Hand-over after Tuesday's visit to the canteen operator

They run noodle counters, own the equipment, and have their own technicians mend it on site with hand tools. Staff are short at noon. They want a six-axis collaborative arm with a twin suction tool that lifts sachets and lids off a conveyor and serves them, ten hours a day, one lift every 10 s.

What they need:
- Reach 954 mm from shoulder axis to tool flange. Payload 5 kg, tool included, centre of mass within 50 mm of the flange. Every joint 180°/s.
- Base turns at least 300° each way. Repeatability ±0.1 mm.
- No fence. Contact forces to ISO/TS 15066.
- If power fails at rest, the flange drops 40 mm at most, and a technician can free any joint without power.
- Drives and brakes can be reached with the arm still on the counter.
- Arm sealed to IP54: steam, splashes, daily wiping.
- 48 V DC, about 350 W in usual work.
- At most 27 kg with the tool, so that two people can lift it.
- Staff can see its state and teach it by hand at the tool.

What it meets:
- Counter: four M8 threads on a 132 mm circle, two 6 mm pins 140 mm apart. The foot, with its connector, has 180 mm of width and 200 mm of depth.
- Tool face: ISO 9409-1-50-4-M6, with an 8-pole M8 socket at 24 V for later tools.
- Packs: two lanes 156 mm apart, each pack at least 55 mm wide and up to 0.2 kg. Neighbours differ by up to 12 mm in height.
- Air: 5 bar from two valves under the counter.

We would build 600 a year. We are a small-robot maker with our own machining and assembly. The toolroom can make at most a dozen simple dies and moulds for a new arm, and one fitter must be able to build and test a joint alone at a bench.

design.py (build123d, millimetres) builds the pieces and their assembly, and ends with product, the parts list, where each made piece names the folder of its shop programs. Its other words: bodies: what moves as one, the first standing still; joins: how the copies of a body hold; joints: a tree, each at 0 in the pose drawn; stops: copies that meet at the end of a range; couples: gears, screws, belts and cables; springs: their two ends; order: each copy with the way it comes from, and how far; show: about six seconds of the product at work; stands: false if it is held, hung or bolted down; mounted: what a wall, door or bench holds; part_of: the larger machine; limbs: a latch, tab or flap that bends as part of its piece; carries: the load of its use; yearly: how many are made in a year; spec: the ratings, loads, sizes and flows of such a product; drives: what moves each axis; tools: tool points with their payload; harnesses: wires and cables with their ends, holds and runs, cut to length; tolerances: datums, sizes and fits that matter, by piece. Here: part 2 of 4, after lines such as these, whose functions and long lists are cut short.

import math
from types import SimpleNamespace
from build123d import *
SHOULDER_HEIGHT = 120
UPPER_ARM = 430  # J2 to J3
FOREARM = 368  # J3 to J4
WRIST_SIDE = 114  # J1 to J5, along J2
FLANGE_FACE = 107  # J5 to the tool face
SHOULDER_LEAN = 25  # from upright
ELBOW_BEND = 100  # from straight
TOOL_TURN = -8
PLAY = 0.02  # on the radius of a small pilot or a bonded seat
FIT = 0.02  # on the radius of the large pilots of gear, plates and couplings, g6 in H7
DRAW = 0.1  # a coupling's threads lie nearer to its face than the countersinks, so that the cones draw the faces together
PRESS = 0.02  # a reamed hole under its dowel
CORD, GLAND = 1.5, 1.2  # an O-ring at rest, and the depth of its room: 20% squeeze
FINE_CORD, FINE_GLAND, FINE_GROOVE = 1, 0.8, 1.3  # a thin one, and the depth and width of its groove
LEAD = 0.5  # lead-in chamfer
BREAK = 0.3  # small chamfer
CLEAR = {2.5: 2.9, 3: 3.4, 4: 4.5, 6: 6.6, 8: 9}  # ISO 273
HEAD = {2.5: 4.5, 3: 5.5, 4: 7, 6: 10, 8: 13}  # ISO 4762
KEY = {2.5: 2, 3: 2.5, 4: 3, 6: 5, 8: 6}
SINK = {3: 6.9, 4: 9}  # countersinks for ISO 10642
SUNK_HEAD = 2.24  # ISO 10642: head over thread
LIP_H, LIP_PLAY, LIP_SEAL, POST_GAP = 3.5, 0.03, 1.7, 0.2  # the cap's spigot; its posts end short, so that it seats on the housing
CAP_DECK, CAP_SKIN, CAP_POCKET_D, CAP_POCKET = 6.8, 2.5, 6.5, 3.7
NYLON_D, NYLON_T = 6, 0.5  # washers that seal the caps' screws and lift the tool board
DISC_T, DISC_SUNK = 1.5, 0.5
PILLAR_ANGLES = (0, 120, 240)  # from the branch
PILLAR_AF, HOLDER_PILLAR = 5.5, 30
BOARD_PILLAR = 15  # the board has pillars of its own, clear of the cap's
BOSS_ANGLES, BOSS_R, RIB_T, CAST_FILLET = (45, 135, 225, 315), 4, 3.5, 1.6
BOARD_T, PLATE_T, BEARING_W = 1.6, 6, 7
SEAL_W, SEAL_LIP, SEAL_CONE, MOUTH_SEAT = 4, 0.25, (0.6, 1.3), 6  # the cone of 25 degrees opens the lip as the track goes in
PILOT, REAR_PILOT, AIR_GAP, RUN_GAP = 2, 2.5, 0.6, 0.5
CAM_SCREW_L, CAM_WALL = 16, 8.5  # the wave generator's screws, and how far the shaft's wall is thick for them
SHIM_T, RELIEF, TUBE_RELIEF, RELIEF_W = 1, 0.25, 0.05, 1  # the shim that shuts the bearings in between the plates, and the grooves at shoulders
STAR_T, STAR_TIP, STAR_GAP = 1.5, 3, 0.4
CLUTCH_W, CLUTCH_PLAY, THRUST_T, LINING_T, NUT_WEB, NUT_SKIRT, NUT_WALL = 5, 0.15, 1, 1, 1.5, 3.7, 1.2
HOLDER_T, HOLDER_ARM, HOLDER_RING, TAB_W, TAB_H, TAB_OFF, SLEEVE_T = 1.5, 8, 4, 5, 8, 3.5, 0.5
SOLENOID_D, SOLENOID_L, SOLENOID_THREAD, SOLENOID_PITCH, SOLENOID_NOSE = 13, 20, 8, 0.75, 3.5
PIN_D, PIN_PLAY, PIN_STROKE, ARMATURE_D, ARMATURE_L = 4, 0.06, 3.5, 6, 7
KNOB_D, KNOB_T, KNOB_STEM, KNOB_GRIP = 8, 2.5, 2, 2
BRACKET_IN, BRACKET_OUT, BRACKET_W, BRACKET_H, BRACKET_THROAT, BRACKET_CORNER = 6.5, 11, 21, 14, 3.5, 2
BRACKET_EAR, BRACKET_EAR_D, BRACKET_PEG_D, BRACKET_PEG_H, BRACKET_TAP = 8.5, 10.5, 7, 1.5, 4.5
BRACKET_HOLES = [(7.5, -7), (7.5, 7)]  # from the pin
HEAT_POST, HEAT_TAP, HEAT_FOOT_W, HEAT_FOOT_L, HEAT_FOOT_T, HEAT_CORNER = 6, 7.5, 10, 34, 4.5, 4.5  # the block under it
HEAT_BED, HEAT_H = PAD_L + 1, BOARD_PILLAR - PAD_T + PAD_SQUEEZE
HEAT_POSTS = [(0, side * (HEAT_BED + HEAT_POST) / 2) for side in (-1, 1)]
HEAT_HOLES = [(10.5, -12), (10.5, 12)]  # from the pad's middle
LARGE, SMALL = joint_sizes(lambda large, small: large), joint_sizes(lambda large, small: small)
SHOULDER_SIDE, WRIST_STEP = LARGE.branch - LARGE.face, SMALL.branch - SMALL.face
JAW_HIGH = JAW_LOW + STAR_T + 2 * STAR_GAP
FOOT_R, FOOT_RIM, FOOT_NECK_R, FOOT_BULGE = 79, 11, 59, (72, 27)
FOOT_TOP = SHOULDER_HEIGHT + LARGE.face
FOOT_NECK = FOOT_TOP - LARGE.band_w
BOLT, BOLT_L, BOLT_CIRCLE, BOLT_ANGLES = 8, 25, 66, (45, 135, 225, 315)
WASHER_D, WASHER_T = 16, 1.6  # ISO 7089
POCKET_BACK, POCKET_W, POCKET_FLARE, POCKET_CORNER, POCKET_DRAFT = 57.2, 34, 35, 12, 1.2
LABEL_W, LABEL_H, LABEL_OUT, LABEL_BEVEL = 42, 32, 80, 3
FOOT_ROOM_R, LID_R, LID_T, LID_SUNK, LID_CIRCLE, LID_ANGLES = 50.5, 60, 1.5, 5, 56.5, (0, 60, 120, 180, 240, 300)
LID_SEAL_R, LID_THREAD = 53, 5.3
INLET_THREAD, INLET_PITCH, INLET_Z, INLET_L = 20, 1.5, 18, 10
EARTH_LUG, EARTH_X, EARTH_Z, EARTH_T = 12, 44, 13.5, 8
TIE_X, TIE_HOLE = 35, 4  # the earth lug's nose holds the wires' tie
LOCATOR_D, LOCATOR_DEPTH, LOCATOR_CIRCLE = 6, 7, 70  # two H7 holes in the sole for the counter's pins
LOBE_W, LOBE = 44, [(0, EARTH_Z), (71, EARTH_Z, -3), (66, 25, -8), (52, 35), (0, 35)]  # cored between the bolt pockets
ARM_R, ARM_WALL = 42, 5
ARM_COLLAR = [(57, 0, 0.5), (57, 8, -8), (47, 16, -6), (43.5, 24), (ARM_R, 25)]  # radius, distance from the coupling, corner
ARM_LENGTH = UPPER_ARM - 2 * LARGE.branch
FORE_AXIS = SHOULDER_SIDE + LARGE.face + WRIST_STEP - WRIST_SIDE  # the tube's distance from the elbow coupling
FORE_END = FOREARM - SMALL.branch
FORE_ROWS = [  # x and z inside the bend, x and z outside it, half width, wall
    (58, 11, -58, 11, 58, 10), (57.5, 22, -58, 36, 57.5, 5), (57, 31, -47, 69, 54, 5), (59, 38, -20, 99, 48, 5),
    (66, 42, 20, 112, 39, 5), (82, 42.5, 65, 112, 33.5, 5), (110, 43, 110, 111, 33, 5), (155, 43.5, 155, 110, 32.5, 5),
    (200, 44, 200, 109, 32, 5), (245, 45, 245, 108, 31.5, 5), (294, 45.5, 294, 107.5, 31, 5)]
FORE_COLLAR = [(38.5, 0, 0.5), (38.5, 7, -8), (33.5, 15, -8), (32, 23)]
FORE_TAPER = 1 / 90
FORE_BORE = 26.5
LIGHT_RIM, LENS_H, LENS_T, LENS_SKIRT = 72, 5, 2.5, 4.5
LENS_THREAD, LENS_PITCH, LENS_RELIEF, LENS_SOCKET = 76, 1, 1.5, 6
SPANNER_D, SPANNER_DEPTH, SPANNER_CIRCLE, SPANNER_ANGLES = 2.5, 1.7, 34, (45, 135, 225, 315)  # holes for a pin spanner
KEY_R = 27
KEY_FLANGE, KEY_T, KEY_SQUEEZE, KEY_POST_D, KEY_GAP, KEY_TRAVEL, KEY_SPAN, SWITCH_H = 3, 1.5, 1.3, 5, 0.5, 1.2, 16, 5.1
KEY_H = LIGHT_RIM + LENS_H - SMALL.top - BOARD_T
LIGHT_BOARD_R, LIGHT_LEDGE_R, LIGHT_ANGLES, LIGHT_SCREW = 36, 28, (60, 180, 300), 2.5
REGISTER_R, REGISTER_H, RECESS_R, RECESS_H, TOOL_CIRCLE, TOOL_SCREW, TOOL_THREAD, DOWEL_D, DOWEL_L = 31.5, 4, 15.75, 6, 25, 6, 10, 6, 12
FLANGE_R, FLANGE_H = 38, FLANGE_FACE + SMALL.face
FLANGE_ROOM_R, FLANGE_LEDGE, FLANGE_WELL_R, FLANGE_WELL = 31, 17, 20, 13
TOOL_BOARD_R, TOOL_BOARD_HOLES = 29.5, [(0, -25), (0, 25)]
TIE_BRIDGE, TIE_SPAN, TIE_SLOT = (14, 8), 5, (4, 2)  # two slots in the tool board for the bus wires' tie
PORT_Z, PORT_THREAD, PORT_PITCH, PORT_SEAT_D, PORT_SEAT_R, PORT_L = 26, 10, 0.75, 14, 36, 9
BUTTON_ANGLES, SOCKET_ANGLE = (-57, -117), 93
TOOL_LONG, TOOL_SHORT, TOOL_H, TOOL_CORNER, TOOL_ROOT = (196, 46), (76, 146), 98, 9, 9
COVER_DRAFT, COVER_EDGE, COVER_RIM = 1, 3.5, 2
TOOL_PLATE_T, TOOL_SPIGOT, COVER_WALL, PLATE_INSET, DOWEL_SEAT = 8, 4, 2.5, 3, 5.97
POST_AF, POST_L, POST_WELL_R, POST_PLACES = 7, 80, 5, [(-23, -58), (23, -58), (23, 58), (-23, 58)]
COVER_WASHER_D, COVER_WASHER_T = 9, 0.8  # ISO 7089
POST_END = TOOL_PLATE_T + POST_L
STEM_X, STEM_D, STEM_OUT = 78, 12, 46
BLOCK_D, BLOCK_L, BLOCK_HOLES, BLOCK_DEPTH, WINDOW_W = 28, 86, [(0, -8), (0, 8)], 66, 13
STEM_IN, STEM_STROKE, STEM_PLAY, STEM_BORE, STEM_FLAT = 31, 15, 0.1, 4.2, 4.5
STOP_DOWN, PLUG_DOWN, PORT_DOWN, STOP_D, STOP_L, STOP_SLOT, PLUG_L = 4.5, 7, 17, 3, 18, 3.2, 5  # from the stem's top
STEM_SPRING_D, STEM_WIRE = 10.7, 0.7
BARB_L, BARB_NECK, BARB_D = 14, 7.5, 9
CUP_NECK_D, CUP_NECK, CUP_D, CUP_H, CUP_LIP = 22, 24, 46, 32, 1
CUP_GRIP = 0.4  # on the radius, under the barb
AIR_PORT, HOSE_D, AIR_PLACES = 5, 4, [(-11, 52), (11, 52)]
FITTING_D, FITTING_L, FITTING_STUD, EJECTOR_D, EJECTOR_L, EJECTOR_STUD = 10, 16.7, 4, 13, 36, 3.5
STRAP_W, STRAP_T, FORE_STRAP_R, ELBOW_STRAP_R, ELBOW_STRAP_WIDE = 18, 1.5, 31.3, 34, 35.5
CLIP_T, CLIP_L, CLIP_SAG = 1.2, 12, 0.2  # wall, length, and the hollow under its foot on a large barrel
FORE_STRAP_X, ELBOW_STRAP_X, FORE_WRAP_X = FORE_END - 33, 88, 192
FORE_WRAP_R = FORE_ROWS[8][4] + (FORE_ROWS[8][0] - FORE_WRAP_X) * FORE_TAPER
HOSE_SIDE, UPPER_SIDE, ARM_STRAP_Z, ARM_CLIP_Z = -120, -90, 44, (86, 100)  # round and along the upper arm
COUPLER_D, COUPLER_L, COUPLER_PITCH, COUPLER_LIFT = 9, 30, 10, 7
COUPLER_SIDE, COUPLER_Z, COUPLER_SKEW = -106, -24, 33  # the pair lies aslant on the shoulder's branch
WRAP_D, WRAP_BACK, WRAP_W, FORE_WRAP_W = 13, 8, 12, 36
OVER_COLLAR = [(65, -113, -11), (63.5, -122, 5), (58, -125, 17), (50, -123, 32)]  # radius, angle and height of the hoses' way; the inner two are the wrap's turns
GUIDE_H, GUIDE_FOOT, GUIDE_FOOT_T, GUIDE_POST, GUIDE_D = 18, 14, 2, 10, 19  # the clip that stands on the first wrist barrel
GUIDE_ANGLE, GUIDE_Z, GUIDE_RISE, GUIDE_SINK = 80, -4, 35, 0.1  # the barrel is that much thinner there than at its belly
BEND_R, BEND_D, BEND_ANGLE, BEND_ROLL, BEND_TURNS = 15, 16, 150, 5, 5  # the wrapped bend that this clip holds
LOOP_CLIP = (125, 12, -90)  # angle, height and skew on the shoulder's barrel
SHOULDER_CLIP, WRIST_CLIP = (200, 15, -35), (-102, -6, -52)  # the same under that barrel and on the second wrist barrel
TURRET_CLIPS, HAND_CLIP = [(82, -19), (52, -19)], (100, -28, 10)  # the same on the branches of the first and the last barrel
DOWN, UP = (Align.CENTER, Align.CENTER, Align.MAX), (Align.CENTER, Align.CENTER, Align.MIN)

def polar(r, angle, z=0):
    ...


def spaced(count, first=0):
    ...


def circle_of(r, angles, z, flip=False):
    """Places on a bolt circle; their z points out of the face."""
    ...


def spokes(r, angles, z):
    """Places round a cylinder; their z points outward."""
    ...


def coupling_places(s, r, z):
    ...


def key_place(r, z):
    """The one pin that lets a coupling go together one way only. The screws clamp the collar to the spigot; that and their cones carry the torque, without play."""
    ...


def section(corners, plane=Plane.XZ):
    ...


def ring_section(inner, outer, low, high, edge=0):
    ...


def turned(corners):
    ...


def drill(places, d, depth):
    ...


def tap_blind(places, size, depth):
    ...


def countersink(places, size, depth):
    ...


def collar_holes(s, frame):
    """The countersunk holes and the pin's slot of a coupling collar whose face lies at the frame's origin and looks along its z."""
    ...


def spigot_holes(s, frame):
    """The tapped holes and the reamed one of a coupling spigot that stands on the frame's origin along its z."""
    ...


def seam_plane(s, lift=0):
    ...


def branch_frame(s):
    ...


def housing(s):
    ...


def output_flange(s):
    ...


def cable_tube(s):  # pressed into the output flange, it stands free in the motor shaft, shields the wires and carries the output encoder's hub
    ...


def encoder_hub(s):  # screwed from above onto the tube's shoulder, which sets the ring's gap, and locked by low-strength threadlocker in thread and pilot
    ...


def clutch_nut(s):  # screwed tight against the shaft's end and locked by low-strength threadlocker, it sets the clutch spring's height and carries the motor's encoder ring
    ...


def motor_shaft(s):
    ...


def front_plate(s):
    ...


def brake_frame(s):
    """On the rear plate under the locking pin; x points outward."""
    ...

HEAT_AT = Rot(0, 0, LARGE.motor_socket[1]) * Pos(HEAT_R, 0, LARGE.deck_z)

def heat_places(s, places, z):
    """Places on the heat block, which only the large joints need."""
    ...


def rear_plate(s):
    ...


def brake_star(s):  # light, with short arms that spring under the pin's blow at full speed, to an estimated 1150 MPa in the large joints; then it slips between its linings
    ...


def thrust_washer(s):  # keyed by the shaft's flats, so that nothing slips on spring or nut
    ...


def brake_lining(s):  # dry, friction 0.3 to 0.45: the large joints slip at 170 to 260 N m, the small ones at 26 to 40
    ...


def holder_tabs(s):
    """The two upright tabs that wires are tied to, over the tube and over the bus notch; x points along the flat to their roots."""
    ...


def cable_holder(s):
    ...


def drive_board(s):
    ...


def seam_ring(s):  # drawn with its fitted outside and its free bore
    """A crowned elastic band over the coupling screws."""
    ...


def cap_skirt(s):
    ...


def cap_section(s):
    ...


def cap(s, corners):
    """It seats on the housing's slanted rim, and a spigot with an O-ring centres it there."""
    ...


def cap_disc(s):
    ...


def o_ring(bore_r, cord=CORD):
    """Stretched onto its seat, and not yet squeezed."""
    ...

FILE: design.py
def make_brake_pin():
    """Drawn pulled in. Without power its spring drives it between the star's arms; with the cap off, a hand pulls the knob to free the joint."""
    low, tip, r, knob = 1 + PIN_STROKE, JAW_HIGH - BRACKET_H, (PIN_D - PIN_PLAY) / 2, SOLENOID_L + PIN_STROKE + KNOB_GRIP
    return turned([(0, tip), (r, tip, BREAK), (r, low), (ARMATURE_D / 2, low), (ARMATURE_D / 2, low + ARMATURE_L), (2, low + ARMATURE_L), (2, SOLENOID_L - 2),
                   (KNOB_STEM / 2, SOLENOID_L - 2), (KNOB_STEM / 2, knob), (KNOB_D / 2, knob, BREAK), (KNOB_D / 2, knob + KNOB_T, LEAD), (0, knob + KNOB_T)])


def make_brake_spring():
    return turned(ring_section(ARMATURE_D / 2 - 0.7, ARMATURE_D / 2 - 0.3, 1 + PIN_STROKE + ARMATURE_L, SOLENOID_L - 2))


# ================================================================ standard parts
def cap_screw(d, length):
    with BuildPart() as piece:
        revolve(section([(0, -length), (d / 2, -length, d / 10), (d / 2, 0), (HEAD[d] / 2, 0), (HEAD[d] / 2, d, d / 10), (0, d)]), Axis.Z)
        with BuildSketch(Plane.XY.offset(d)):
            RegularPolygon(KEY[d] / 2, 6, major_radius=False)
        extrude(amount=-0.55 * d, mode=Mode.SUBTRACT)
    return piece.part


def sunk_screw(d, length):
    head = SUNK_HEAD * d / 2
    with BuildPart() as piece:
        revolve(section([(0, -length), (d / 2, -length, d / 10), (d / 2, d / 2 - head), (head, 0), (0, 0)]), Axis.Z)
        with BuildSketch():
            RegularPolygon((KEY[d] - 0.5) / 2, 6, major_radius=False)
        extrude(amount=-0.44 * d, mode=Mode.SUBTRACT)
    return piece.part


def pillar(length, d=3, across=PILLAR_AF):
    with BuildPart() as piece:
        with BuildSketch():
            RegularPolygon(across / 2, 6, major_radius=False)
        extrude(amount=length)
        Cylinder(d / 2, 2 * d, align=DOWN)
        drill([(0, 0, length)], d, 2 * d)
    return piece.part


def make_foot_washer():
    return turned(ring_section(BOLT / 2 + 0.2, WASHER_D / 2, 0, WASHER_T))


def make_cover_washer():
    return turned(ring_section(2.15, COVER_WASHER_D / 2, 0, COVER_WASHER_T))


def make_nylon_washer():
    return turned(ring_section(1.6, NYLON_D / 2, 0, NYLON_T))


def make_stem_plug():
    with BuildPart() as piece:
        revolve(section([(0, -PLUG_L), (AIR_PORT / 2, -PLUG_L, LEAD), (AIR_PORT / 2, 0), (0, 0)]), Axis.Z)
        with BuildSketch():
            RegularPolygon(AIR_PORT / 4, 6, major_radius=False)
        extrude(amount=-2, mode=Mode.SUBTRACT)
    return piece.part


def dowel(d, length):
    return turned([(0, 0), (d / 2, 0, d / 10), (d / 2, length, d / 10), (0, length)])


# ================================================================ foot
def foot_pocket():
    back, half, corner, reach = POCKET_BACK, POCKET_W / 2, -POCKET_CORNER, FOOT_R - POCKET_BACK + 3
    wide = half + reach * math.tan(math.radians(POCKET_FLARE))
    return [(back + reach, wide), (back, half, corner), (back, -half, corner), (back + reach, -wide)]


def foot_bosses():
    with BuildPart() as bosses:
        with BuildSketch(Plane.XY.offset(-3)):
            RectangleRounded(LABEL_W + 2, 2 * LABEL_OUT, 3)
        extrude(amount=LABEL_H + 3, taper=2)
        split(bisect_by=Plane((0, -LABEL_OUT, LABEL_H - LABEL_BEVEL), z_dir=(0, -1, 2)), keep=Keep.BOTTOM)
        for side in (-1, 1):
            split(bisect_by=Plane((side * (LABEL_W / 2 - LABEL_BEVEL), -LABEL_OUT, 0), z_dir=(side, -1, 0.04)), keep=Keep.BOTTOM)
    return bosses.part


def foot_skin(stock=0):
    """The bell with its bolt pockets, its label boss in front and its socket boss behind."""
    with BuildPart() as skin:
        with BuildSketch(Plane.XZ):
            with BuildLine():
                ThreePointArc((FOOT_R - 0.4, FOOT_RIM - 1), FOOT_BULGE, (FOOT_NECK_R, FOOT_NECK))
                Polyline((FOOT_NECK_R, FOOT_NECK), (LARGE.collar_r + stock, FOOT_NECK + stock / 2), (LARGE.collar_r + stock * 0.7, FOOT_TOP + stock),
                         (0, FOOT_TOP + stock), (0, -FOOT_RIM + 1), (FOOT_R + 0.4, -FOOT_RIM + 1), (FOOT_R - 0.4, FOOT_RIM - 1))
            make_face()
        revolve(axis=Axis.Z)
        add(foot_bosses())
        split(bisect_by=Plane.XY.offset(-stock), keep=Keep.TOP)
        for angle in BOLT_ANGLES:
            extrude(section(foot_pocket(), Plane.XY.offset(FOOT_NECK + 1).rotated((180, 0, angle))), FOOT_NECK + 1 - FOOT_RIM, taper=POCKET_DRAFT, mode=Mode.SUBTRACT)
    return skin.part


def foot_room(stock=0):
    with BuildPart() as room:
        with BuildSketch():
            Rectangle(2 * FOOT_R, LOBE_W)
            Rectangle(LOBE_W, FOOT_R, align=(Align.CENTER, Align.MAX))
            Rectangle(LOBE_W, INLET.position.Y - INLET_L, align=(Align.CENTER, Align.MIN))
        extrude(amount=FOOT_NECK)
        revolve(section(LOBE, Plane.XZ.rotated((0, 0, 45))), Axis.Z, mode=Mode.INTERSECT)
        with Locations((0, 0, -stock)):
            Cylinder(FOOT_ROOM_R, FOOT_NECK - 1 + stock, align=UP)
        with BuildSketch(Plane.XY.offset(EARTH_Z)):
            with Locations((FOOT_R, 0)):
                SlotCenterToCenter(2 * (FOOT_R - TIE_X), EARTH_LUG)
        extrude(amount=EARTH_T, mode=Mode.SUBTRACT)
    return room.part


INLET = Pos(0, LABEL_OUT - 2.5, INLET_Z) * Rot(-90, 0, 0)


def make_foot():
    with BuildPart() as piece:
        add(foot_skin())
        chamfer(piece.faces().sort_by(Axis.Z)[0].outer_wire().edges(), BREAK)
        add(foot_room(), mode=Mode.SUBTRACT)
        drill(circle_of(BOLT_CIRCLE, BOLT_ANGLES, FOOT_RIM), CLEAR[BOLT], FOOT_RIM)
        drill([(0, 0, FOOT_TOP)], 2 * LARGE.spigot_r, LARGE.band_w + 1.5)
        with Locations((0, 0, FOOT_TOP)):
            Cone(LARGE.spigot_r, LARGE.spigot_r + LEAD, LEAD, align=DOWN, mode=Mode.SUBTRACT)
        collar_holes(LARGE, Pos(0, 0, FOOT_TOP))
        drill([(0, 0, LID_SUNK)], 2 * LID_R + 1, LID_SUNK)
        drill([(0, 0, LID_SUNK + GLAND)], 2 * LID_SEAL_R, GLAND)
        tap_blind(circle_of(LID_CIRCLE, LID_ANGLES, LID_SUNK, flip=True), 3, LID_THREAD)
        drill([(EARTH_X, 0, EARTH_Z + EARTH_T)], 4, EARTH_T)
        drill([(TIE_X, 0, EARTH_Z + EARTH_T)], TIE_HOLE, EARTH_T)
        drill(circle_of(LOCATOR_CIRCLE, spaced(2), 0, flip=True), LOCATOR_D, LOCATOR_DEPTH + 0.6)
        drill([INLET * Pos(0, 0, 3)], 25, 3)
        drill([INLET], INLET_THREAD, INLET_L + 3)
        drill([INLET], INLET_THREAD - INLET_PITCH, LABEL_OUT - FOOT_ROOM_R + 2)
    return piece.part


def make_foot_lid():
    with BuildPart() as piece:
        Cylinder(LID_R, LID_T, align=UP)
        drill(circle_of(LID_CIRCLE, LID_ANGLES, LID_T), CLEAR[3], LID_T)
    return piece.part


def make_lid_seal():
    return o_ring(LID_SEAL_R - CORD)


def make_base_socket():
    with BuildPart() as piece:
        revolve(section([(0, -INLET_L), (INLET_THREAD / 2, -INLET_L, LEAD), (INLET_THREAD / 2, 0), (12, 0), (12, 5, LEAD), (10.5, 5), (10.5, 8), (11.5, 9), (11.5, 20, 1), (9.5, 20), (9.5, 8), (0, 8)]), Axis.Z)
        with Locations(Pos(0, 0, 8), *circle_of(5, spaced(6), 8)):
            Cylinder(1, 9, align=UP)
    return piece.part


# ================================================================ links
def link_end(s, collar, stock=0):
    """A link's spigot and collar from outside, as radius and distance from the coupling face into the link."""
    spigot = s.spigot_r - FIT
    if stock:
        return [(spigot + stock, -s.band_w - stock), (spigot + stock, -stock), (collar[0][0], -stock / 2), *collar[1:]]
    return [(spigot, -s.band_w, LEAD), (spigot, 0), collar[0][:2], *collar[1:]]


def upper_arm_halves(stock=0):
    """Outside and inside from the shoulder end to the tube."""
    s = LARGE
    inside = [(s.dish_r - stock, -s.band_w - stock), (s.dish_r - stock, 1), (s.dish_r + 4, 1, -2), (s.dish_r + 4, 8, -4), (ARM_R - ARM_WALL, 20, -10)]
    return link_end(s, ARM_COLLAR, stock), inside


def both_ends(half):
    return half + [(r, ARM_LENGTH - z, *corner) for r, z, *corner in half[::-1]]


ARM_ENDS = [Rot(0, 180, 0), Pos(0, 0, ARM_LENGTH) * Rot(0, 0, 180)]


def make_upper_arm():
    outside, inside = upper_arm_halves()
    with BuildPart() as piece:
        revolve(section(both_ends(outside) + both_ends(inside)[::-1]), Axis.Z)
        for end in ARM_ENDS:
            spigot_holes(LARGE, end)
    return piece.part


def softened(rows):
    """Twice as many rows, with the corners between them cut."""
    mix = lambda a, b: [0.75 * u + 0.25 * v for u, v in zip(a, b)]
    return [rows[0], *[row for a, b in zip(rows, rows[1:]) for row in (mix(a, b), mix(b, a))][1:-1], rows[-1]]


def forearm_lofts(hollow):
    """The bend and the tube, lofted through ovals that fan out round the inside of the bend."""
    ovals = []
    for x0, z0, x1, z1, half, wall in softened(softened(FORE_ROWS)):
        middle, across = Vector(x0 + x1, 0, z0 + z1) / 2, Vector(x0 - x1, 0, z0 - z1) / 2
        across, side = across - across.normalized() * wall * hollow, Vector(0, half - wall * hollow, 0)
        points = [middle + across * p.X + side * p.Y for p in (polar(1, a) for a in spaced(16, 22.5))]
        ovals.append(Wire([Edge.make_spline(points, periodic=True, parameters=list(range(17)))]))
    return [Solid.make_loft(ovals[:14]), Solid.make_loft(ovals[13:])]


FORE_WRIST = Pos(FORE_END, 0, FORE_AXIS) * Rot(0, 90, 0)


def forearm_skin(stock=0):
    end = link_end(SMALL, FORE_COLLAR, stock)
    with BuildPart() as skin:
        add(forearm_lofts(False))
        with Locations((0, 0, -stock)):
            Cylinder(LARGE.collar_r + stock, LARGE.band_w + stock, align=UP)
        add(FORE_WRIST * Rot(180, 0, 10) * turned([(0, end[0][1]), *end, (0, end[-1][1])]))
    return skin.part


def forearm_room(stock=0):
    with BuildPart() as room:
        add(forearm_lofts(True))
        with Locations((0, 0, -stock)):
            Cylinder(LARGE.spigot_r - stock, LARGE.band_w + 1 + stock, align=UP)
        with Locations(FORE_WRIST * Pos(0, 0, SMALL.band_w + stock)):
            Cylinder(SMALL.dish_r - stock, SMALL.band_w + stock + 2, align=DOWN)
        with Locations(FORE_WRIST * Pos(0, 0, -1)):
            Cylinder(FORE_BORE, FORE_COLLAR[-1][1], align=DOWN)
    return room.part


def make_forearm():
    with BuildPart() as piece:
        add(forearm_skin())
        add(forearm_room(), mode=Mode.SUBTRACT)
        Cone(LARGE.spigot_r + LEAD, LARGE.spigot_r, LEAD, align=UP, mode=Mode.SUBTRACT)
        collar_holes(LARGE, Rot(180, 0, 0))
        spigot_holes(SMALL, FORE_WRIST)
    return piece.part


# ================================================================ light cap
def light_cap_section(socket=LENS_SOCKET):
    s, low, r = SMALL, cap_skirt(SMALL), LENS_THREAD / 2
    return [(LIGHT_LEDGE_R, s.ledge_z, 1), (s.cap_bore, s.ledge_z), (s.cap_bore, low), (s.cap_r, low), (s.cap_r, LIGHT_RIM, BREAK),
            (r, LIGHT_RIM, BREAK), (r, LIGHT_RIM - socket), (s.room_r, LIGHT_RIM - socket), (s.room_r, s.top), (LIGHT_LEDGE_R, s.top, BREAK)]


def make_light_cap():
    with BuildPart() as piece:
        add(cap(SMALL, light_cap_section()))
        drill(circle_of(SMALL.pillar_r + 1, LIGHT_ANGLES, SMALL.top), LIGHT_SCREW, CAP_DECK)
    return piece.part


def light_ring_section():
    r, skirt = SMALL.cap_r - 0.5, LENS_THREAD / 2
    return [(KEY_R + 0.2, LENS_H - LENS_T), (skirt - 2.3, LENS_H - LENS_T, -1), (skirt - 2.3, -LENS_SKIRT), (skirt, -LENS_SKIRT, LEAD), (skirt, 0),
            (r, 0), (r, LENS_H, -4), (KEY_R + 0.2, LENS_H)]


def make_light_ring():  # a bezel that screws into the cap and clamps the key
    with BuildPart() as piece:
        revolve(section(light_ring_section()), Axis.Z)
        revolve(section(ring_section(LENS_THREAD / 2 - FINE_GLAND, SMALL.cap_r, -LENS_RELIEF, 0)), Axis.Z, mode=Mode.SUBTRACT)
        drill(circle_of(SPANNER_CIRCLE, SPANNER_ANGLES, LENS_H), SPANNER_D, SPANNER_DEPTH)
    return piece.part


def make_light_seal():
    return o_ring(LENS_THREAD / 2 - FINE_GLAND, FINE_CORD)


def top_key_section():
    """A silicone membrane with a post over the switch; its skirt is drawn free, and is squeezed between ring and board. z from the board."""
    top, ledge, wall, tip = KEY_H, KEY_H - LENS_T, KEY_R - 0.5, SWITCH_H + KEY_GAP
    return [(0, tip), (KEY_POST_D / 2, tip), (KEY_POST_D / 2 + 0.3, top - KEY_T), (wall - 0.2, top - KEY_T, LENS_T), (wall, -KEY_SQUEEZE),
            (KEY_R + KEY_FLANGE + 0.2, -KEY_SQUEEZE), (KEY_R + KEY_FLANGE, ledge), (KEY_R, ledge), (KEY_R, top, -1), (0, top)]


def make_top_key():
    return turned(top_key_section())


def make_light_board():
    with BuildPart() as piece:
        Cylinder(LIGHT_BOARD_R, BOARD_T, align=UP)
        drill(circle_of(SMALL.pillar_r + 1, LIGHT_ANGLES, BOARD_T), 2.7, BOARD_T)
    return piece.part


# ================================================================ tool flange
def tool_flange_section():
    s, neck = SMALL, FLANGE_H - SMALL.band_w
    return [(0, RECESS_H), (RECESS_R, RECESS_H), (RECESS_R, 0, LEAD), (REGISTER_R, 0, LEAD), (REGISTER_R, REGISTER_H), (FLANGE_R, REGISTER_H, -2), (FLANGE_R, neck, BREAK),
            (s.collar_r, neck), (s.collar_r, FLANGE_H, BREAK), (s.spigot_r, FLANGE_H, LEAD), (s.spigot_r, neck - 1), (FLANGE_ROOM_R, neck - 1), (FLANGE_ROOM_R, FLANGE_LEDGE),
            (FLANGE_WELL_R, FLANGE_LEDGE, BREAK), (FLANGE_WELL_R, FLANGE_WELL), (0, FLANGE_WELL)]


def make_tool_flange():
    ports = spokes(FLANGE_R + 1, (*BUTTON_ANGLES, SOCKET_ANGLE), PORT_Z)
    with BuildPart() as piece:
        revolve(section(tool_flange_section()), Axis.Z)
        tap_blind(circle_of(TOOL_CIRCLE, BOLT_ANGLES, 0, flip=True), TOOL_SCREW, TOOL_THREAD)
        drill(circle_of(TOOL_CIRCLE, [0], 0, flip=True), DOWEL_D, DOWEL_L / 2 + 1)
        tap_blind([(*p, FLANGE_LEDGE) for p in TOOL_BOARD_HOLES], 2.5, 5.5)
        drill(ports, PORT_SEAT_D, FLANGE_R + 1 - PORT_SEAT_R)
        drill(ports, PORT_THREAD, FLANGE_R - FLANGE_ROOM_R + 2)
        collar_holes(SMALL, Pos(0, 0, FLANGE_H))
    return piece.part


def make_tool_board():
    with BuildPart() as piece:
        Cylinder(TOOL_BOARD_R, BOARD_T, align=UP)
        drill([(*p, BOARD_T) for p in TOOL_BOARD_HOLES], 2.7, BOARD_T)
        with BuildSketch():
            with Locations(TIE_BRIDGE), GridLocations(TIE_SPAN, 0, 2, 1):
                SlotOverall(*TIE_SLOT, rotation=90)
        extrude(amount=BOARD_T, mode=Mode.SUBTRACT)
    return piece.part


def make_teach_button():  # barrel and button as one piece
    r = PORT_SEAT_D / 2 - 0.5
    return turned([(0, -PORT_L), (PORT_THREAD / 2, -PORT_L, LEAD), (PORT_THREAD / 2, 0), (r, 0), (r, 2, 0.8), (4.3, 2), (4.3, 1), (4, 1), (4, 2.3, BREAK), (0, 2.3)])


def make_tool_socket():
    with BuildPart() as piece:
        revolve(section([(0, -PORT_L), (PORT_THREAD / 2, -PORT_L, LEAD), (PORT_THREAD / 2, 0), (6.5, 0), (6.5, 3, LEAD), (5, 3), (5, 7, BREAK), (4, 7), (4, 1), (2.7, 1), (2.7, 6), (0, 6)]), Axis.Z)
        drill([(0, 0, 6), *circle_of(1.8, spaced(7), 6)], 0.7, 4)
    return piece.part


# ================================================================ suction tool
def tool_outline(inset=0):
    """The cross, counter-clockwise."""
    (a, b), (c, d) = [(x / 2 - inset, y / 2 - inset) for x, y in (TOOL_LONG, TOOL_SHORT)]
    quarter = [(a, b, inset - TOOL_CORNER), (c, b, -inset - TOOL_ROOT), (c, d, inset - TOOL_CORNER)]
    half = quarter + [(-x, y, r) for x, y, r in quarter[::-1]]
    return half + [(-x, -y, r) for x, y, r in half]


BLOCK_FRAMES = [Rot(0, 0, turn) * Pos(STEM_X, 0, -TOOL_PLATE_T) for turn in (180, 0)]
BLOCK_SCREWS = [frame * Pos(*p, TOOL_PLATE_T) for frame in BLOCK_FRAMES for p in BLOCK_HOLES]
STEM_L = STEM_IN + TOOL_H + STEM_OUT - TOOL_PLATE_T - BLOCK_L
STEM_INLET, STEM_STOP = Pos(-STEM_FLAT, 0, STEM_L - PORT_DOWN) * Rot(0, -90, 0), Pos(STEM_D / 2, 0, STEM_L - STOP_DOWN) * Rot(0, 90, 0)
BLOCK_SLOTS = [  # side, middle, length and width: the fitting's window, and the slot that ends the stroke
    (-1, STEM_IN - BLOCK_L - PORT_DOWN + STEM_STROKE / 2, STEM_STROKE + WINDOW_W, WINDOW_W), (1, STEM_IN - BLOCK_L - STOP_DOWN + STEM_STROKE / 2, STEM_STROKE + STOP_D, STOP_SLOT)]


def make_tool_plate():
    with BuildPart() as piece:
        extrude(section(tool_outline(PLATE_INSET), Plane.XY), TOOL_PLATE_T, dir=(0, 0, -1))
        revolve(section([(0, 0), (RECESS_R - PLAY, 0), (RECESS_R - PLAY, TOOL_SPIGOT, LEAD), (0, TOOL_SPIGOT)]), Axis.Z)
        drill(circle_of(TOOL_CIRCLE, BOLT_ANGLES, 0), CLEAR[TOOL_SCREW], TOOL_PLATE_T)
        drill([(TOOL_CIRCLE, 0)], DOWEL_SEAT, TOOL_PLATE_T)
        drill(POST_PLACES, 4, TOOL_PLATE_T)
        drill(AIR_PLACES, AIR_PORT, TOOL_PLATE_T)
        countersink(BLOCK_SCREWS, 4, TOOL_PLATE_T)
    return piece.part


def cover_body(inset):
    """The cover from outside or inside, with the wells that take its screws' heads."""
    with BuildPart() as body:
        extrude(section(tool_outline(inset), Plane.XY.rotated((180, 0, 0))), TOOL_H - inset, taper=COVER_DRAFT)
        fillet(body.edges().group_by(Axis.Z)[0], COVER_EDGE - inset)
        if not inset:
            fillet(body.edges().group_by(Axis.Z)[-1], COVER_RIM)
        with Locations(*[(*p, inset - TOOL_H) for p in POST_PLACES]):
            Cone(POST_WELL_R + inset + 0.2, POST_WELL_R + inset, TOOL_H - POST_END - COVER_WALL, align=UP, mode=Mode.SUBTRACT)
    return body.part


COVER_HOLES = [((*p, -POST_END), CLEAR[4]) for p in POST_PLACES] + [((x, 0, COVER_WALL - TOOL_H), STEM_D + 1) for x in (-STEM_X, STEM_X)]


def make_tool_cover():
    with BuildPart() as piece:
        add(cover_body(0))
        add(cover_body(COVER_WALL), mode=Mode.SUBTRACT)
        for p, d in COVER_HOLES:
            drill([p], d, COVER_WALL)
    return piece.part


def stem_block_section():
    return [(0, -BLOCK_L), (BLOCK_D / 2, -BLOCK_L, LEAD), (BLOCK_D / 2, 0, LEAD), (0, 0)]


def make_stem_block():  # the guide in which a stem gives way against its spring
    with BuildPart() as piece:
        revolve(section(stem_block_section()), Axis.Z)
        tap_blind(BLOCK_HOLES, 4, 10)
        revolve(section([(0, -BLOCK_L), (STEM_D / 2 + LEAD, -BLOCK_L), (STEM_D / 2, LEAD - BLOCK_L), (STEM_D / 2, BLOCK_DEPTH - BLOCK_L), (0, BLOCK_DEPTH - BLOCK_L)]), Axis.Z, mode=Mode.SUBTRACT)
        for side, z, length, width in BLOCK_SLOTS:
            with BuildSketch(Plane.YZ):
                with Locations((0, z)):
                    SlotOverall(length, width, rotation=90)
            extrude(amount=side * BLOCK_D, mode=Mode.SUBTRACT)
    return piece.part


def barb():
    """From the stem's shoulder down."""
    return [(BARB_NECK / 2, 0), (BARB_NECK / 2, -BARB_L / 2), (BARB_D / 2, -BARB_L / 2), (BARB_D / 2, -BARB_L / 2 - 1), (BARB_NECK / 2 - 0.5, -BARB_L)]

def suction_stem_section(d=STEM_D - STEM_PLAY):
    return [(STEM_BORE / 2, STEM_L), (d / 2, STEM_L, LEAD), (d / 2, 0), *barb(), (STEM_BORE / 2, -BARB_L)]


def make_suction_stem():
    with BuildPart() as piece:
        revolve(section(suction_stem_section()), Axis.Z)
        drill([(0, 0, STEM_L)], AIR_PORT, PLUG_DOWN + PLUG_L + 1.5)
        with Locations(STEM_INLET):
            Box(WINDOW_W, STEM_D, STEM_D, align=UP, mode=Mode.SUBTRACT)
        tap_blind([STEM_INLET], AIR_PORT, FITTING_STUD + 1)
        drill([STEM_STOP], STOP_D - PRESS, STEM_D)
    return piece.part


def make_stem_spring():
    return turned(ring_section(STEM_SPRING_D / 2 - STEM_WIRE, STEM_SPRING_D / 2, 0, BLOCK_DEPTH - STEM_IN))


def suction_cup_section():
    neck, lip = CUP_NECK_D / 2, CUP_D / 2
    bore = [(r - CUP_GRIP, z) for r, z in (*barb()[:3], (BARB_D / 2, -CUP_NECK - 2))]
    return [*bore, (neck, -CUP_NECK - 2.5), (lip - 0.5, -CUP_H), (lip, -CUP_H), (lip, CUP_LIP - CUP_H), (neck, -CUP_NECK, -2), (neck - 0.4, 0, -1.5)]


def make_suction_cup():
    return turned(suction_cup_section())


def air_part(d, length, stud):  # the collet, and the ejector's nozzle and exhaust, aren't drawn
    """A body with a hexagon and an M5 stud at one end, and a push-in port for the hose at the other."""
    r, collar = d / 2 - 0.1, length - 2.2
    with BuildPart() as piece:
        revolve(section([(0, -stud), (AIR_PORT / 2, -stud), (AIR_PORT / 2, 0), (r, 0), (r, collar, LEAD), (3.2, collar), (3.2, collar + 1), (4.5, collar + 1), (4.5, length), (0, length)]), Axis.Z)
        with BuildSketch():
            RegularPolygon(d / 2, 6, major_radius=False)
        extrude(amount=4)
        drill([(0, 0, length)], HOSE_D, 15)
        drill([(0, 0, length)], 2.5, length + stud)
    return piece.part


CLIP_EYE = Pos(STRAP_T + HOSE_D, 0, 0)
GUIDE_EYE = Pos(GUIDE_H, 0, 0) * Rot(-90, 0, 0) * Rot(0, GUIDE_RISE, 0)
COLLAR_TURNS = [Plane(polar(*b), x_dir=polar(1, b[1]).project_to_plane(Plane((0, 0, 0), z_dir=polar(*c) - polar(*a))), z_dir=polar(*c) - polar(*a)).location
                for a, b, c in zip(OVER_COLLAR, OVER_COLLAR[1:], OVER_COLLAR[2:])]
COUPLER_SEATS = [Rot(COUPLER_SKEW, 0, 0) * Pos(COUPLER_LIFT, side * COUPLER_PITCH / 2, 0) for side in (-1, 1)]


def make_hose_coupler():  # its collets and seals aren't drawn
    """A straight union with a push-in port and a release ring at each end."""
    r, end = COUPLER_D / 2, COUPLER_L / 2
    half = [(r, end - 2.2, LEAD), (3.2, end - 2.2), (3.2, end - 1.2), (4, end - 1.2), (4, end), (HOSE_D / 2, end), (HOSE_D / 2, 1), (1.25, 1)]
    return turned(half + [(x, -z, *corner) for x, z, *corner in half[::-1]])


def make_coupler_clip():  # drawn shut, without its latch
    """A self-adhesive clip for the two couplers; its foot lies at x = 0 on a large branch, whose axis runs along z."""
    with BuildPart() as piece:
        with BuildSketch(Plane(Rot(COUPLER_SKEW, 0, 0))):
            Rectangle(2 * COUPLER_LIFT, COUPLER_PITCH)
            with Locations((COUPLER_LIFT, 0)):
                SlotCenterToCenter(COUPLER_PITCH, COUPLER_D + 2 * CLIP_T, rotation=90)
                with GridLocations(0, COUPLER_PITCH, 1, 2):
                    Circle(COUPLER_D / 2, mode=Mode.SUBTRACT)
        extrude(amount=CLIP_L / 2, both=True)
        with Locations((-LARGE.branch_r, 0)):
            Cylinder(LARGE.branch_r + PLAY, COUPLER_L, rotation=(0, 0, 180), mode=Mode.SUBTRACT)
    return piece.part


def hose_clip(r):  # drawn shut, without its latch
    """A self-adhesive clip with an eye of that radius; its foot lies on the link at x = 0."""
    with BuildPart() as piece:
        with BuildSketch():
            Rectangle(2 * r, 2 * r)
            with Locations((STRAP_T + r, 0)):
                Circle(r + CLIP_T)
                Circle(r, mode=Mode.SUBTRACT)
            with Locations((-ARM_R, 0)):
                Circle(ARM_R + PLAY, mode=Mode.SUBTRACT)
        extrude(amount=CLIP_L / 2, both=True)
    return piece.part


def hose_wrap(width, back):  # its layers aren't drawn
    """A hook-and-loop band wound round the two hoses; its adhesive back lies that far toward -x."""
    with BuildPart() as piece:
        with BuildSketch():
            Circle(WRAP_D / 2)
            Rectangle(back, WRAP_BACK, align=(Align.MAX, Align.CENTER))
            Circle(HOSE_D, mode=Mode.SUBTRACT)
        extrude(amount=width / 2, both=True)
    return piece.part


def make_collar_wrap():
    """Two turns side by side, pressed onto the upper arm's lower collar."""
    with BuildPart() as piece:
        with Locations(*COLLAR_TURNS):
            add(hose_wrap(WRAP_W, WRAP_D / 2 + STRAP_T))
        add(turned([(0, 0), *ARM_COLLAR, (0, ARM_COLLAR[-1][1])]), mode=Mode.SUBTRACT)
    return piece.part


def round_bend(angle):
    return Pos(0, BEND_R, 0) * Rot(-angle, 0, 0) * Pos(0, -BEND_R, 0)


def make_wrist_wrap():
    """Tape wound thick on the hoses where they pass the wrist clip and turn back; it keeps that bend from kinking."""
    with BuildPart() as piece:
        with BuildSketch() as ring:
            Circle(BEND_D / 2)
            Circle(HOSE_D + 0.3, mode=Mode.SUBTRACT)
        revolve(axis=Axis((0, BEND_R, 0), (-1, 0, 0)), revolution_arc=BEND_ANGLE)
        extrude(ring.sketch, amount=-CLIP_L)
        with Locations(*[round_bend(BEND_ANGLE * (k + 1) / BEND_TURNS) for k in range(BEND_TURNS)]):
            Torus(BEND_D / 2 + 0.3, 1, mode=Mode.SUBTRACT)
    return piece.part


def make_wrist_clip():  # drawn shut, without its latch
    """A self-adhesive clip on a post; its foot lies at x = 0 on a small barrel, whose axis runs along z."""
    with BuildPart() as piece:
        Box(2 * GUIDE_FOOT_T, GUIDE_FOOT, GUIDE_FOOT)
        with BuildSketch(Plane.YZ):
            Circle(GUIDE_POST / 2)
        extrude(amount=GUIDE_H)
        with Locations(GUIDE_EYE):
            Cylinder(GUIDE_D / 2, CLIP_L)
            Cylinder(BEND_D / 2, 2 * GUIDE_FOOT, mode=Mode.SUBTRACT)
        with Locations((-SMALL.barrel_r, 0)):
            Cylinder(SMALL.barrel_r + PLAY, GUIDE_FOOT, rotation=(0, 0, 180), mode=Mode.SUBTRACT)
    return piece.part


def hose_strap(r, wide):
    """A hook-and-loop strap round a link of those two radii, with an eye for the two hoses."""
    with BuildPart() as piece:
        with BuildSketch():
            Ellipse(r + STRAP_T, wide + STRAP_T)
            with Locations((r + STRAP_T + HOSE_D, 0)):
                Circle(HOSE_D + STRAP_T)
                Circle(HOSE_D, mode=Mode.SUBTRACT)
            Ellipse(r, wide, mode=Mode.SUBTRACT)
        extrude(amount=STRAP_W / 2, both=True)
    return piece.part


# ================================================================ the joints' made pieces in their two sizes
def make_large_housing():
    return housing(LARGE)


def make_small_housing():
    return housing(SMALL)


def make_large_output_flange():
    return output_flange(LARGE)


def make_small_output_flange():
    return output_flange(SMALL)


def make_large_cable_tube():
    return cable_tube(LARGE)


def make_small_cable_tube():
    return cable_tube(SMALL)


def make_large_encoder_hub():
    return encoder_hub(LARGE)


def make_small_encoder_hub():
    return encoder_hub(SMALL)


def make_large_motor_shaft():
    return motor_shaft(LARGE)


def make_small_motor_shaft():
    return motor_shaft(SMALL)


def make_large_front_plate():
    return front_plate(LARGE)


def make_small_front_plate():
    return front_plate(SMALL)


def make_large_rear_plate():
    return rear_plate(LARGE)


def make_small_rear_plate():
    return rear_plate(SMALL)


def make_large_brake_star():
    return brake_star(LARGE)


def make_small_brake_star():
    return brake_star(SMALL)


def make_large_cable_holder():
    return cable_holder(LARGE)


def make_small_cable_holder():
    return cable_holder(SMALL)


def make_large_drive_board():
    return drive_board(LARGE)


def make_small_drive_board():
    return drive_board(SMALL)


def make_large_seam_ring():
    return seam_ring(LARGE)


def make_small_seam_ring():
    return seam_ring(SMALL)


def make_large_clutch_nut():
    return clutch_nut(LARGE)


def make_small_clutch_nut():
    return clutch_nut(SMALL)


def make_large_thrust_washer():
    return thrust_washer(LARGE)


def make_small_thrust_washer():
    return thrust_washer(SMALL)


def make_large_brake_lining():
    return brake_lining(LARGE)


def make_small_brake_lining():
    return brake_lining(SMALL)


def make_large_cap():
    return cap(LARGE, cap_section(LARGE))


def make_small_cap():
    return cap(SMALL, cap_section(SMALL))


def make_large_cap_disc():
    return cap_disc(LARGE)


def make_small_cap_disc():
    return cap_disc(SMALL)


# ================================================================ where each copy stands, and the order of assembly
def leaning(angle):
    return Vector(-math.sin(math.radians(angle)), 0, math.cos(math.radians(angle)))


def frame(origin, z, x):
    return Plane(origin, x_dir=x, z_dir=z).location


def point(place, *p):
    return [round(v, 3) for v in (place * Pos(Vector(*p))).position]


def way(place, *d):
    return [round(v, 6) for v in (place * Pos(Vector(*(d or (0, 0, 1))))).position - place.position]


X, Y, Z, FLIP = Vector(1, 0, 0), Vector(0, 1, 0), Vector(0, 0, 1), Rot(180, 0, 0)
UPPER_WAY, FORE_WAY = leaning(SHOULDER_LEAN), leaning(SHOULDER_LEAN + ELBOW_BEND)
FOOT_AT = Pos(0, 0, BOLT_L - FOOT_RIM - WASHER_T)  # the counter's face; the foot's bolts go down into it, and end at z = 0
SHOULDER = FOOT_AT.position + Vector(0, SHOULDER_SIDE, SHOULDER_HEIGHT)
ELBOW = SHOULDER + UPPER_WAY * UPPER_ARM
WRIST = ELBOW + FORE_WAY * FOREARM + Y * (WRIST_SIDE - SHOULDER_SIDE)
FORE_LEAN = SHOULDER_LEAN + ELBOW_BEND - 90  # below level


def axis(name, s, place, body, output, on, travel, sense):
    return SimpleNamespace(name=name, s=s, at=place, body=body, output=output, on=on, travel=travel, sense=sense, rotor=name + " rotor")


AXES = J1, J2, J3, J4, J5, J6 = [
    axis("base", LARGE, frame(SHOULDER - Y * SHOULDER_SIDE, Z, Y), "turret", "foot", "foot", (-360, 360), 1),
    axis("shoulder", LARGE, frame(SHOULDER, Y, UPPER_WAY), "upper arm", "turret", "turret", (-175 - SHOULDER_LEAN, 175 - SHOULDER_LEAN), -1),
    axis("elbow", LARGE, frame(ELBOW, Y, -UPPER_WAY), "upper arm", "forearm", "upper arm", (-175 - ELBOW_BEND, 175 - ELBOW_BEND), -1),
    axis("wrist 1", SMALL, frame(WRIST - Y * WRIST_STEP, -Y, -FORE_WAY), "forearm", "wrist", "forearm", (-175 + FORE_LEAN, 175 + FORE_LEAN), 1),
    axis("wrist 2", SMALL, frame(WRIST, X, -Y), "wrist", "hand", "wrist", (-270, 450), 1),
    axis("wrist 3", SMALL, frame(WRIST - X * WRIST_STEP, Z, X), "hand", "tool", "hand", (-360, 360), 1)]
ARM_AT = frame(SHOULDER + UPPER_WAY * LARGE.branch, UPPER_WAY, Y)
FORE_AT = frame(ELBOW + Y * LARGE.face, -Y, FORE_WAY)
TOOL_AT = J6.at * Pos(0, 0, -FLANGE_FACE) * Rot(0, 0, TOOL_TURN)
# The collar that takes each joint's output flange: its z points into the joint.
COLLARS = [FOOT_AT * Pos(0, 0, FOOT_TOP), J1.at * branch_frame(LARGE), FORE_AT * FLIP, J5.at * branch_frame(SMALL), J6.at * branch_frame(SMALL), TOOL_AT * Pos(0, 0, FLANGE_H)]

PLACES, BODIES, JOINS, SCREWS = {}, {"foot": []}, [], {}


def put(piece, body, *places):
    """Sets copies of a piece on a body and gives their names."""
    first = len(PLACES.setdefault(piece, []))
    PLACES[piece] += places
    names = [f"{piece}-{first + k + 1}" for k in range(len(places))]
    BODIES.setdefault(body, []).extend(names)
    return names


def screws(kind, d, length, body, places):
    name = f"{kind} screw M{d}x{length}"
    SCREWS[name] = {"bought": f"{'ISO4762' if kind == 'Cap' else 'ISO10642'} M{d}x{length}"}
    return put(name, body, *places)


def step(names, source, travel=40):
    return {"put": names, "from": list(source), "travel": travel}


def group(name, steps, source, travel):
    return [{"group": name, "steps": steps}, step(["@" + name], source, travel)]


def stretched_on(names):
    return {"put": names, "in_place": "opened"}


def coupling_pin(s, spigot, piece, body):
    place = spigot * key_place(s.dish_r, s.key_d)
    pin = put(s.name + " coupling pin", body, place)
    JOINS.append([*pin, piece, "press"])
    return step(pin, way(place), 20)


def heat_path(j):
    if j.s is SMALL:
        return []
    at, rear = j.at * HEAT_AT, way(j.at)
    block, pad = put("Heat block", j.body, at), put("Gap pad", j.body, at * Pos(0, 0, HEAT_H))
    JOINS.append(pad + block + ["glue"])
    heads = [at * Pos(*p, HEAT_FOOT_T + (SUNK_HEAD * 3 - SINK[3]) / 2) for p in HEAT_HOLES]
    return [step(block, rear, 60), step(screws("Countersunk", 3, 10, j.body, heads), rear, 60), step(pad, rear)]


def joint_module(j, collar):
    """One joint, built and run in on the bench. The gear centres itself on the turning wave generator before its screws are tightened.
    The tube is pressed in from the rear with the flange's nose on the press's table, so that no bearing takes the force."""
    s, f, size = j.s, j.at, j.s.name + " "
    out, rear, front = collar * Pos(0, 0, -s.face), way(f), way(f, 0, 0, -1)
    fixed = lambda piece, z=0: put(size + piece, j.body, f * Pos(0, 0, z))
    fast = lambda piece, z=0: put(size + piece, j.rotor, f * Pos(0, 0, z))
    slow = lambda piece, z=0: put(size + piece, j.output, out * Pos(0, 0, z))
    pillars = lambda length, z, angles=PILLAR_ANGLES: put(f"Pillar M3x{length}", j.body, *[f * Rot(0, 0, a) * Pos(s.pillar_r, 0, z) * Rot(0, 0, 30) for a in angles])
    j.housing, j.stator, j.magnets, shaft = fixed("housing"), fixed("stator"), fast("rotor"), fast("motor shaft")
    j.windings = fixed("end winding", s.shoulder_z) + put(size + "end winding", j.body, f * Pos(0, 0, s.stack_z) * FLIP)
    bearings = [fixed("bearing outer ring", z) + fast("bearing inner ring", z) for z in (s.bearing_z, s.rear_z - REAR_PILOT)]
    front_plate, seal, inner_seal = fixed("front plate"), fixed("shaft seal", s.seal_z), put(size + "tube seal", j.output, out * Pos(0, 0, s.well_z + SEAL_W) * FLIP)
    outer_seal = put(size + "joint seal", j.body, f * Pos(0, 0, s.mouth + MOUTH_SEAT) * FLIP)
    j.cam, j.ring, flange, tube = fast("wave generator"), slow("rigid ring"), slow("output flange"), slow("cable tube")
    j.star, j.lining = put(size + "brake star", j.name + " star", f * Pos(0, 0, s.star_z)), fast("brake lining", s.star_z + STAR_T)
    clutch = [fast("thrust washer", s.clutch_z), fast("brake lining", s.star_z - LINING_T), j.star, j.lining, fast("thrust washer", s.wave_z - THRUST_T), fast("wave spring")]
    nut, motor_ring, hub, output_ring = fast("clutch nut", s.tail_z), fast("encoder ring", s.tail_z + NUT_WEB), slow("encoder hub", s.encoder_z), slow("encoder ring", s.encoder_z)
    rear_grommet, front_grommet = slow("grommet", s.tube_top), put(size + "flange grommet", j.output, out * Pos(0, 0, s.face - s.band_w) * FLIP)  # rubber, stretched on
    spacer = [step(put("Bearing spacer", j.rotor, f), rear)] if s is SMALL else []
    brake = f * brake_frame(s)
    j.brake = brake * Pos(0, 0, BRACKET_H)
    j.solenoid = put("Brake solenoid", j.body, j.brake) + put("Brake pin", j.name + " pin", j.brake) + put("Brake spring", j.body, j.brake)
    j.board, j.holder = fixed("drive board", s.board_z), fixed("cable holder", s.holder_z)
    j.sleeves = put("Tab sleeve", j.body, *[f * Pos(0, 0, s.holder_z) * tab for tab in holder_tabs(s)])
    JOINS.extend([*[a + b + ["glue"] for a, b in ((j.stator, j.housing), (j.magnets, shaft), (nut, shaft), (hub, tube), (motor_ring, nut), (output_ring, hub))],
                  *[a + b + ["press"] for a, b in ((tube, flange), (seal, front_plate), (inner_seal, flange), (outer_seal, j.housing), (rear_grommet, tube), (front_grommet, flange))],
                  *[[inner, *shaft, "press"] for _, inner in bearings], *[[sleeve, *j.holder, "glue"] for sleeve in j.sleeves]])
    return {"group": j.name + " joint", "steps": [
        {"put": j.housing}, step(j.stator + j.windings, front, 110),
        *group(j.name + " shaft", [{"put": shaft}, step(j.magnets, rear, 70), *spacer, step(bearings[0], front)], front, 120),
        *group(j.name + " front plate", [{"put": front_plate}, step(seal, rear), step(fixed("bearing shim", s.bearing_z - SHIM_T), rear)], front, 70),
        step(bearings[1], rear, 80), step(fixed("rear plate"), rear, 80),
        step(screws("Cap", 3, 12, j.body, [f * p for p in circle_of(s.boss_circle, BOSS_ANGLES, s.deck_z)]), rear, 80),
        *group(j.name + " gear", [{"put": fixed("flexspline") + fixed("roller outer ring") + slow("roller inner ring") + j.ring + j.cam},
                                  step(fixed("flexspline seal", s.front_z - FINE_GLAND / 2), rear), step(slow("ring seal", s.ring_z + FINE_GLAND / 2), front)], front, 60),
        step(screws("Cap", s.cam_screw, CAM_SCREW_L, j.rotor, [f * p for p in circle_of(s.cam_circle, spaced(4), s.cam_z - s.cam_web, True)]), front),
        step(screws("Cap", s.screw, s.gear_l, j.body, [f * p for p in circle_of(s.gear_circle, spaced(s.gear_n, s.gear_turn), s.roller_z + 0.5, True)]), front, 70),
        step(outer_seal, front), *group(j.name + " output", [{"put": flange}, step(inner_seal, rear), coupling_pin(s, collar * FLIP, flange[0], j.output)], front, 40),
        step(screws("Cap", s.screw, s.ring_l, j.output, [out * p for p in circle_of(s.ring_circle, spaced(s.gear_n), s.web_z, True)]), front),
        step(tube, rear, 160), step(front_grommet, front), *heat_path(j),
        *[step(layer, rear, 60) for layer in clutch], *group(j.name + " nut", [{"put": nut}, step(motor_ring, rear)], rear, 60),
        step(put("Brake bracket", j.body, brake), rear, 60), step(screws("Cap", 3, 14, j.body, [brake * Pos(*p, BRACKET_EAR) for p in BRACKET_HOLES]), rear, 60),
        step(j.solenoid, rear, 60), step(pillars(BOARD_PILLAR, s.deck_z, s.board_angles) + pillars(HOLDER_PILLAR, s.deck_z), rear, 60), step(j.board, rear),
        step(screws("Cap", 3, 6, j.body, [f * p for p in circle_of(s.pillar_r, s.board_angles, s.board_z + BOARD_T)])
             + screws("Cap", 3, 8, j.body, [f * p for p in heat_places(s, HEAT_POSTS, BOARD_PILLAR + BOARD_T)]), rear),
        *group(j.name + " encoder", [{"put": hub}, step(output_ring, front)], rear, 40),
        step(rear_grommet, rear), step(j.holder, rear), step(j.sleeves, rear, 10), step(pillars(s.cap_pillar, s.holder_z + HOLDER_T), rear)]}


def coupling(s, collar, body):
    """Radial screws through a collar into the spigot inside it, and the band that is stretched over them."""
    places = [collar * p for p in coupling_places(s, s.collar_r - (SINK[s.screw] - SUNK_HEAD * s.screw) / 2 + DRAW, DRAW - s.screw_z)]
    names = screws("Countersunk", s.screw, s.coupling_l, body, places)
    return [*[step([name], way(p), 20) for name, p in zip(names, places)], stretched_on(put(s.name + " seam ring", body, collar * Pos(0, 0, -s.band_w)))]


def closing(j):
    """The cap with its O-ring, and what it carries."""
    s, f, rear = j.s, j.at, way(j.at)
    seam = f * seam_plane(s).location
    lid, seal = put("Light cap" if j is J6 else s.name + " cap", j.body, f), put(s.name + " cap seal", j.body, seam * Pos(0, 0, -LIP_SEAL))
    pockets = [f * p for p in circle_of(s.pillar_r, PILLAR_ANGLES, s.top - CAP_POCKET)]
    steps = [{"group": j.name + " cap", "steps": [{"put": lid}, stretched_on(seal)]}, {"put": [f"@{j.name} cap"], "path": [way(seam, 0, 0, LIP_H + 0.2), way(f, 0, 0, 40)]},
             step(put("Nylon washer", j.body, *pockets), rear), step(screws("Cap", 3, 8, j.body, [p * Pos(0, 0, NYLON_T) for p in pockets]), rear)]
    if j is not J6:
        disc = put(s.name + " cap disc", j.body, f * Pos(0, 0, s.top - DISC_SUNK))
        JOINS.append(disc + lid + ["glue"])
        return steps + [step(disc, rear)]
    bezel = [{"put": put("Light ring", j.body, f * Pos(0, 0, LIGHT_RIM))}, stretched_on(put("Light seal", j.body, f * Pos(0, 0, LIGHT_RIM - LENS_RELIEF / 2)))]
    return steps + [step(put("Light board", j.body, f * Pos(0, 0, s.top)), rear),
                    step(screws("Cap", LIGHT_SCREW, 6, j.body, [f * p for p in circle_of(s.pillar_r + 1, LIGHT_ANGLES, s.top + BOARD_T)]), rear),
                    step(put("Top key", j.body, KEY_AT), rear), *group("bezel", bezel, rear, 40)]


KEY_AT = J6.at * Pos(0, 0, SMALL.top + BOARD_T)
BUTTONS = [TOOL_AT * p for p in spokes(PORT_SEAT_R, BUTTON_ANGLES, PORT_Z)]
SOCKET = TOOL_AT * spokes(PORT_SEAT_R, [SOCKET_ANGLE], PORT_Z)[0]
BLOCKS = [TOOL_AT * f for f in BLOCK_FRAMES]
STEMS = [block * Pos(0, 0, STEM_IN - BLOCK_L - STEM_L) for block in BLOCKS]
AIR_INLETS = [TOOL_AT * Pos(*p) for p in AIR_PLACES]
EJECTORS = [p * Pos(0, 0, -TOOL_PLATE_T) * FLIP for p in AIR_INLETS]
COVER_WELLS = [TOOL_AT * Pos(*p, -POST_END - COVER_WALL) * FLIP for p in POST_PLACES]
STRAPS = [ARM_AT * Rot(0, 0, HOSE_SIDE) * Pos(0, 0, ARM_STRAP_Z), ARM_AT * Rot(0, 0, UPPER_SIDE) * Pos(0, 0, ARM_LENGTH - ARM_STRAP_Z)]
STRAPS += [FORE_AT * Pos(x, 0, FORE_AXIS) * Rot(0, 90, 0) * Rot(0, 0, -90) for x in (FORE_STRAP_X, ELBOW_STRAP_X)]


def stuck_on(f, r, angle, z, skew=0):
    """A clip's place on a round face about the frame's z; the hoses run skew to that axis."""
    return f * Rot(0, 0, angle) * Pos(r, 0, z) * Rot(skew, 0, 0)


CLIPS = [  # body, the copy that it sticks on, and place
    ("upper arm", "Large housing-2", stuck_on(J2.at, LARGE.barrel_r + CLIP_SAG, *SHOULDER_CLIP)), *[("upper arm", "Upper arm-1", stuck_on(ARM_AT, ARM_R, HOSE_SIDE, z)) for z in ARM_CLIP_Z],
    ("wrist", "Small housing-2", stuck_on(J5.at, SMALL.barrel_r, *WRIST_CLIP)), ("hand", "Small housing-3", stuck_on(J6.at * branch_frame(SMALL), SMALL.branch_r, *HAND_CLIP)),
    *[("turret", "Large housing-1", stuck_on(J1.at * branch_frame(LARGE), LARGE.branch_r + PLAY, *p)) for p in TURRET_CLIPS]]
SMALL_CLIP, GUIDE = stuck_on(J2.at, LARGE.barrel_r + PLAY, *LOOP_CLIP), stuck_on(J4.at, SMALL.barrel_r - GUIDE_SINK, GUIDE_ANGLE, GUIDE_Z)
BEND = GUIDE * GUIDE_EYE * Pos(0, 0, CLIP_L / 2) * Rot(0, 0, -BEND_ROLL)
COUPLER_CLIP = stuck_on(ARM_AT, LARGE.branch_r, COUPLER_SIDE, COUPLER_Z)
COUPLERS = [COUPLER_CLIP * seat for seat in COUPLER_SEATS]
FORE_WRAP = FORE_AT * Pos(FORE_WRAP_X, -FORE_WRAP_R - WRAP_D / 2, FORE_AXIS) * Rot(0, 0, math.degrees(FORE_TAPER)) * Rot(0, 90, 0) * Rot(0, 0, -90)


def tool_flange_steps():
    seats = [TOOL_AT * Pos(*p, FLANGE_LEDGE) for p in TOOL_BOARD_HOLES]
    return [{"put": put("Tool flange", "tool", TOOL_AT)}, step(put("Nylon washer", "tool", *seats), Z), step(put("Tool board", "tool", TOOL_AT * Pos(0, 0, FLANGE_LEDGE + NYLON_T)), Z),
            step(screws("Cap", 2.5, 6, "tool", [p * Pos(0, 0, NYLON_T + BOARD_T) for p in seats]), Z),
            *[step(put("Teach button", "tool", p), way(p)) for p in BUTTONS], step(put("Tool socket", "tool", SOCKET), way(SOCKET))]
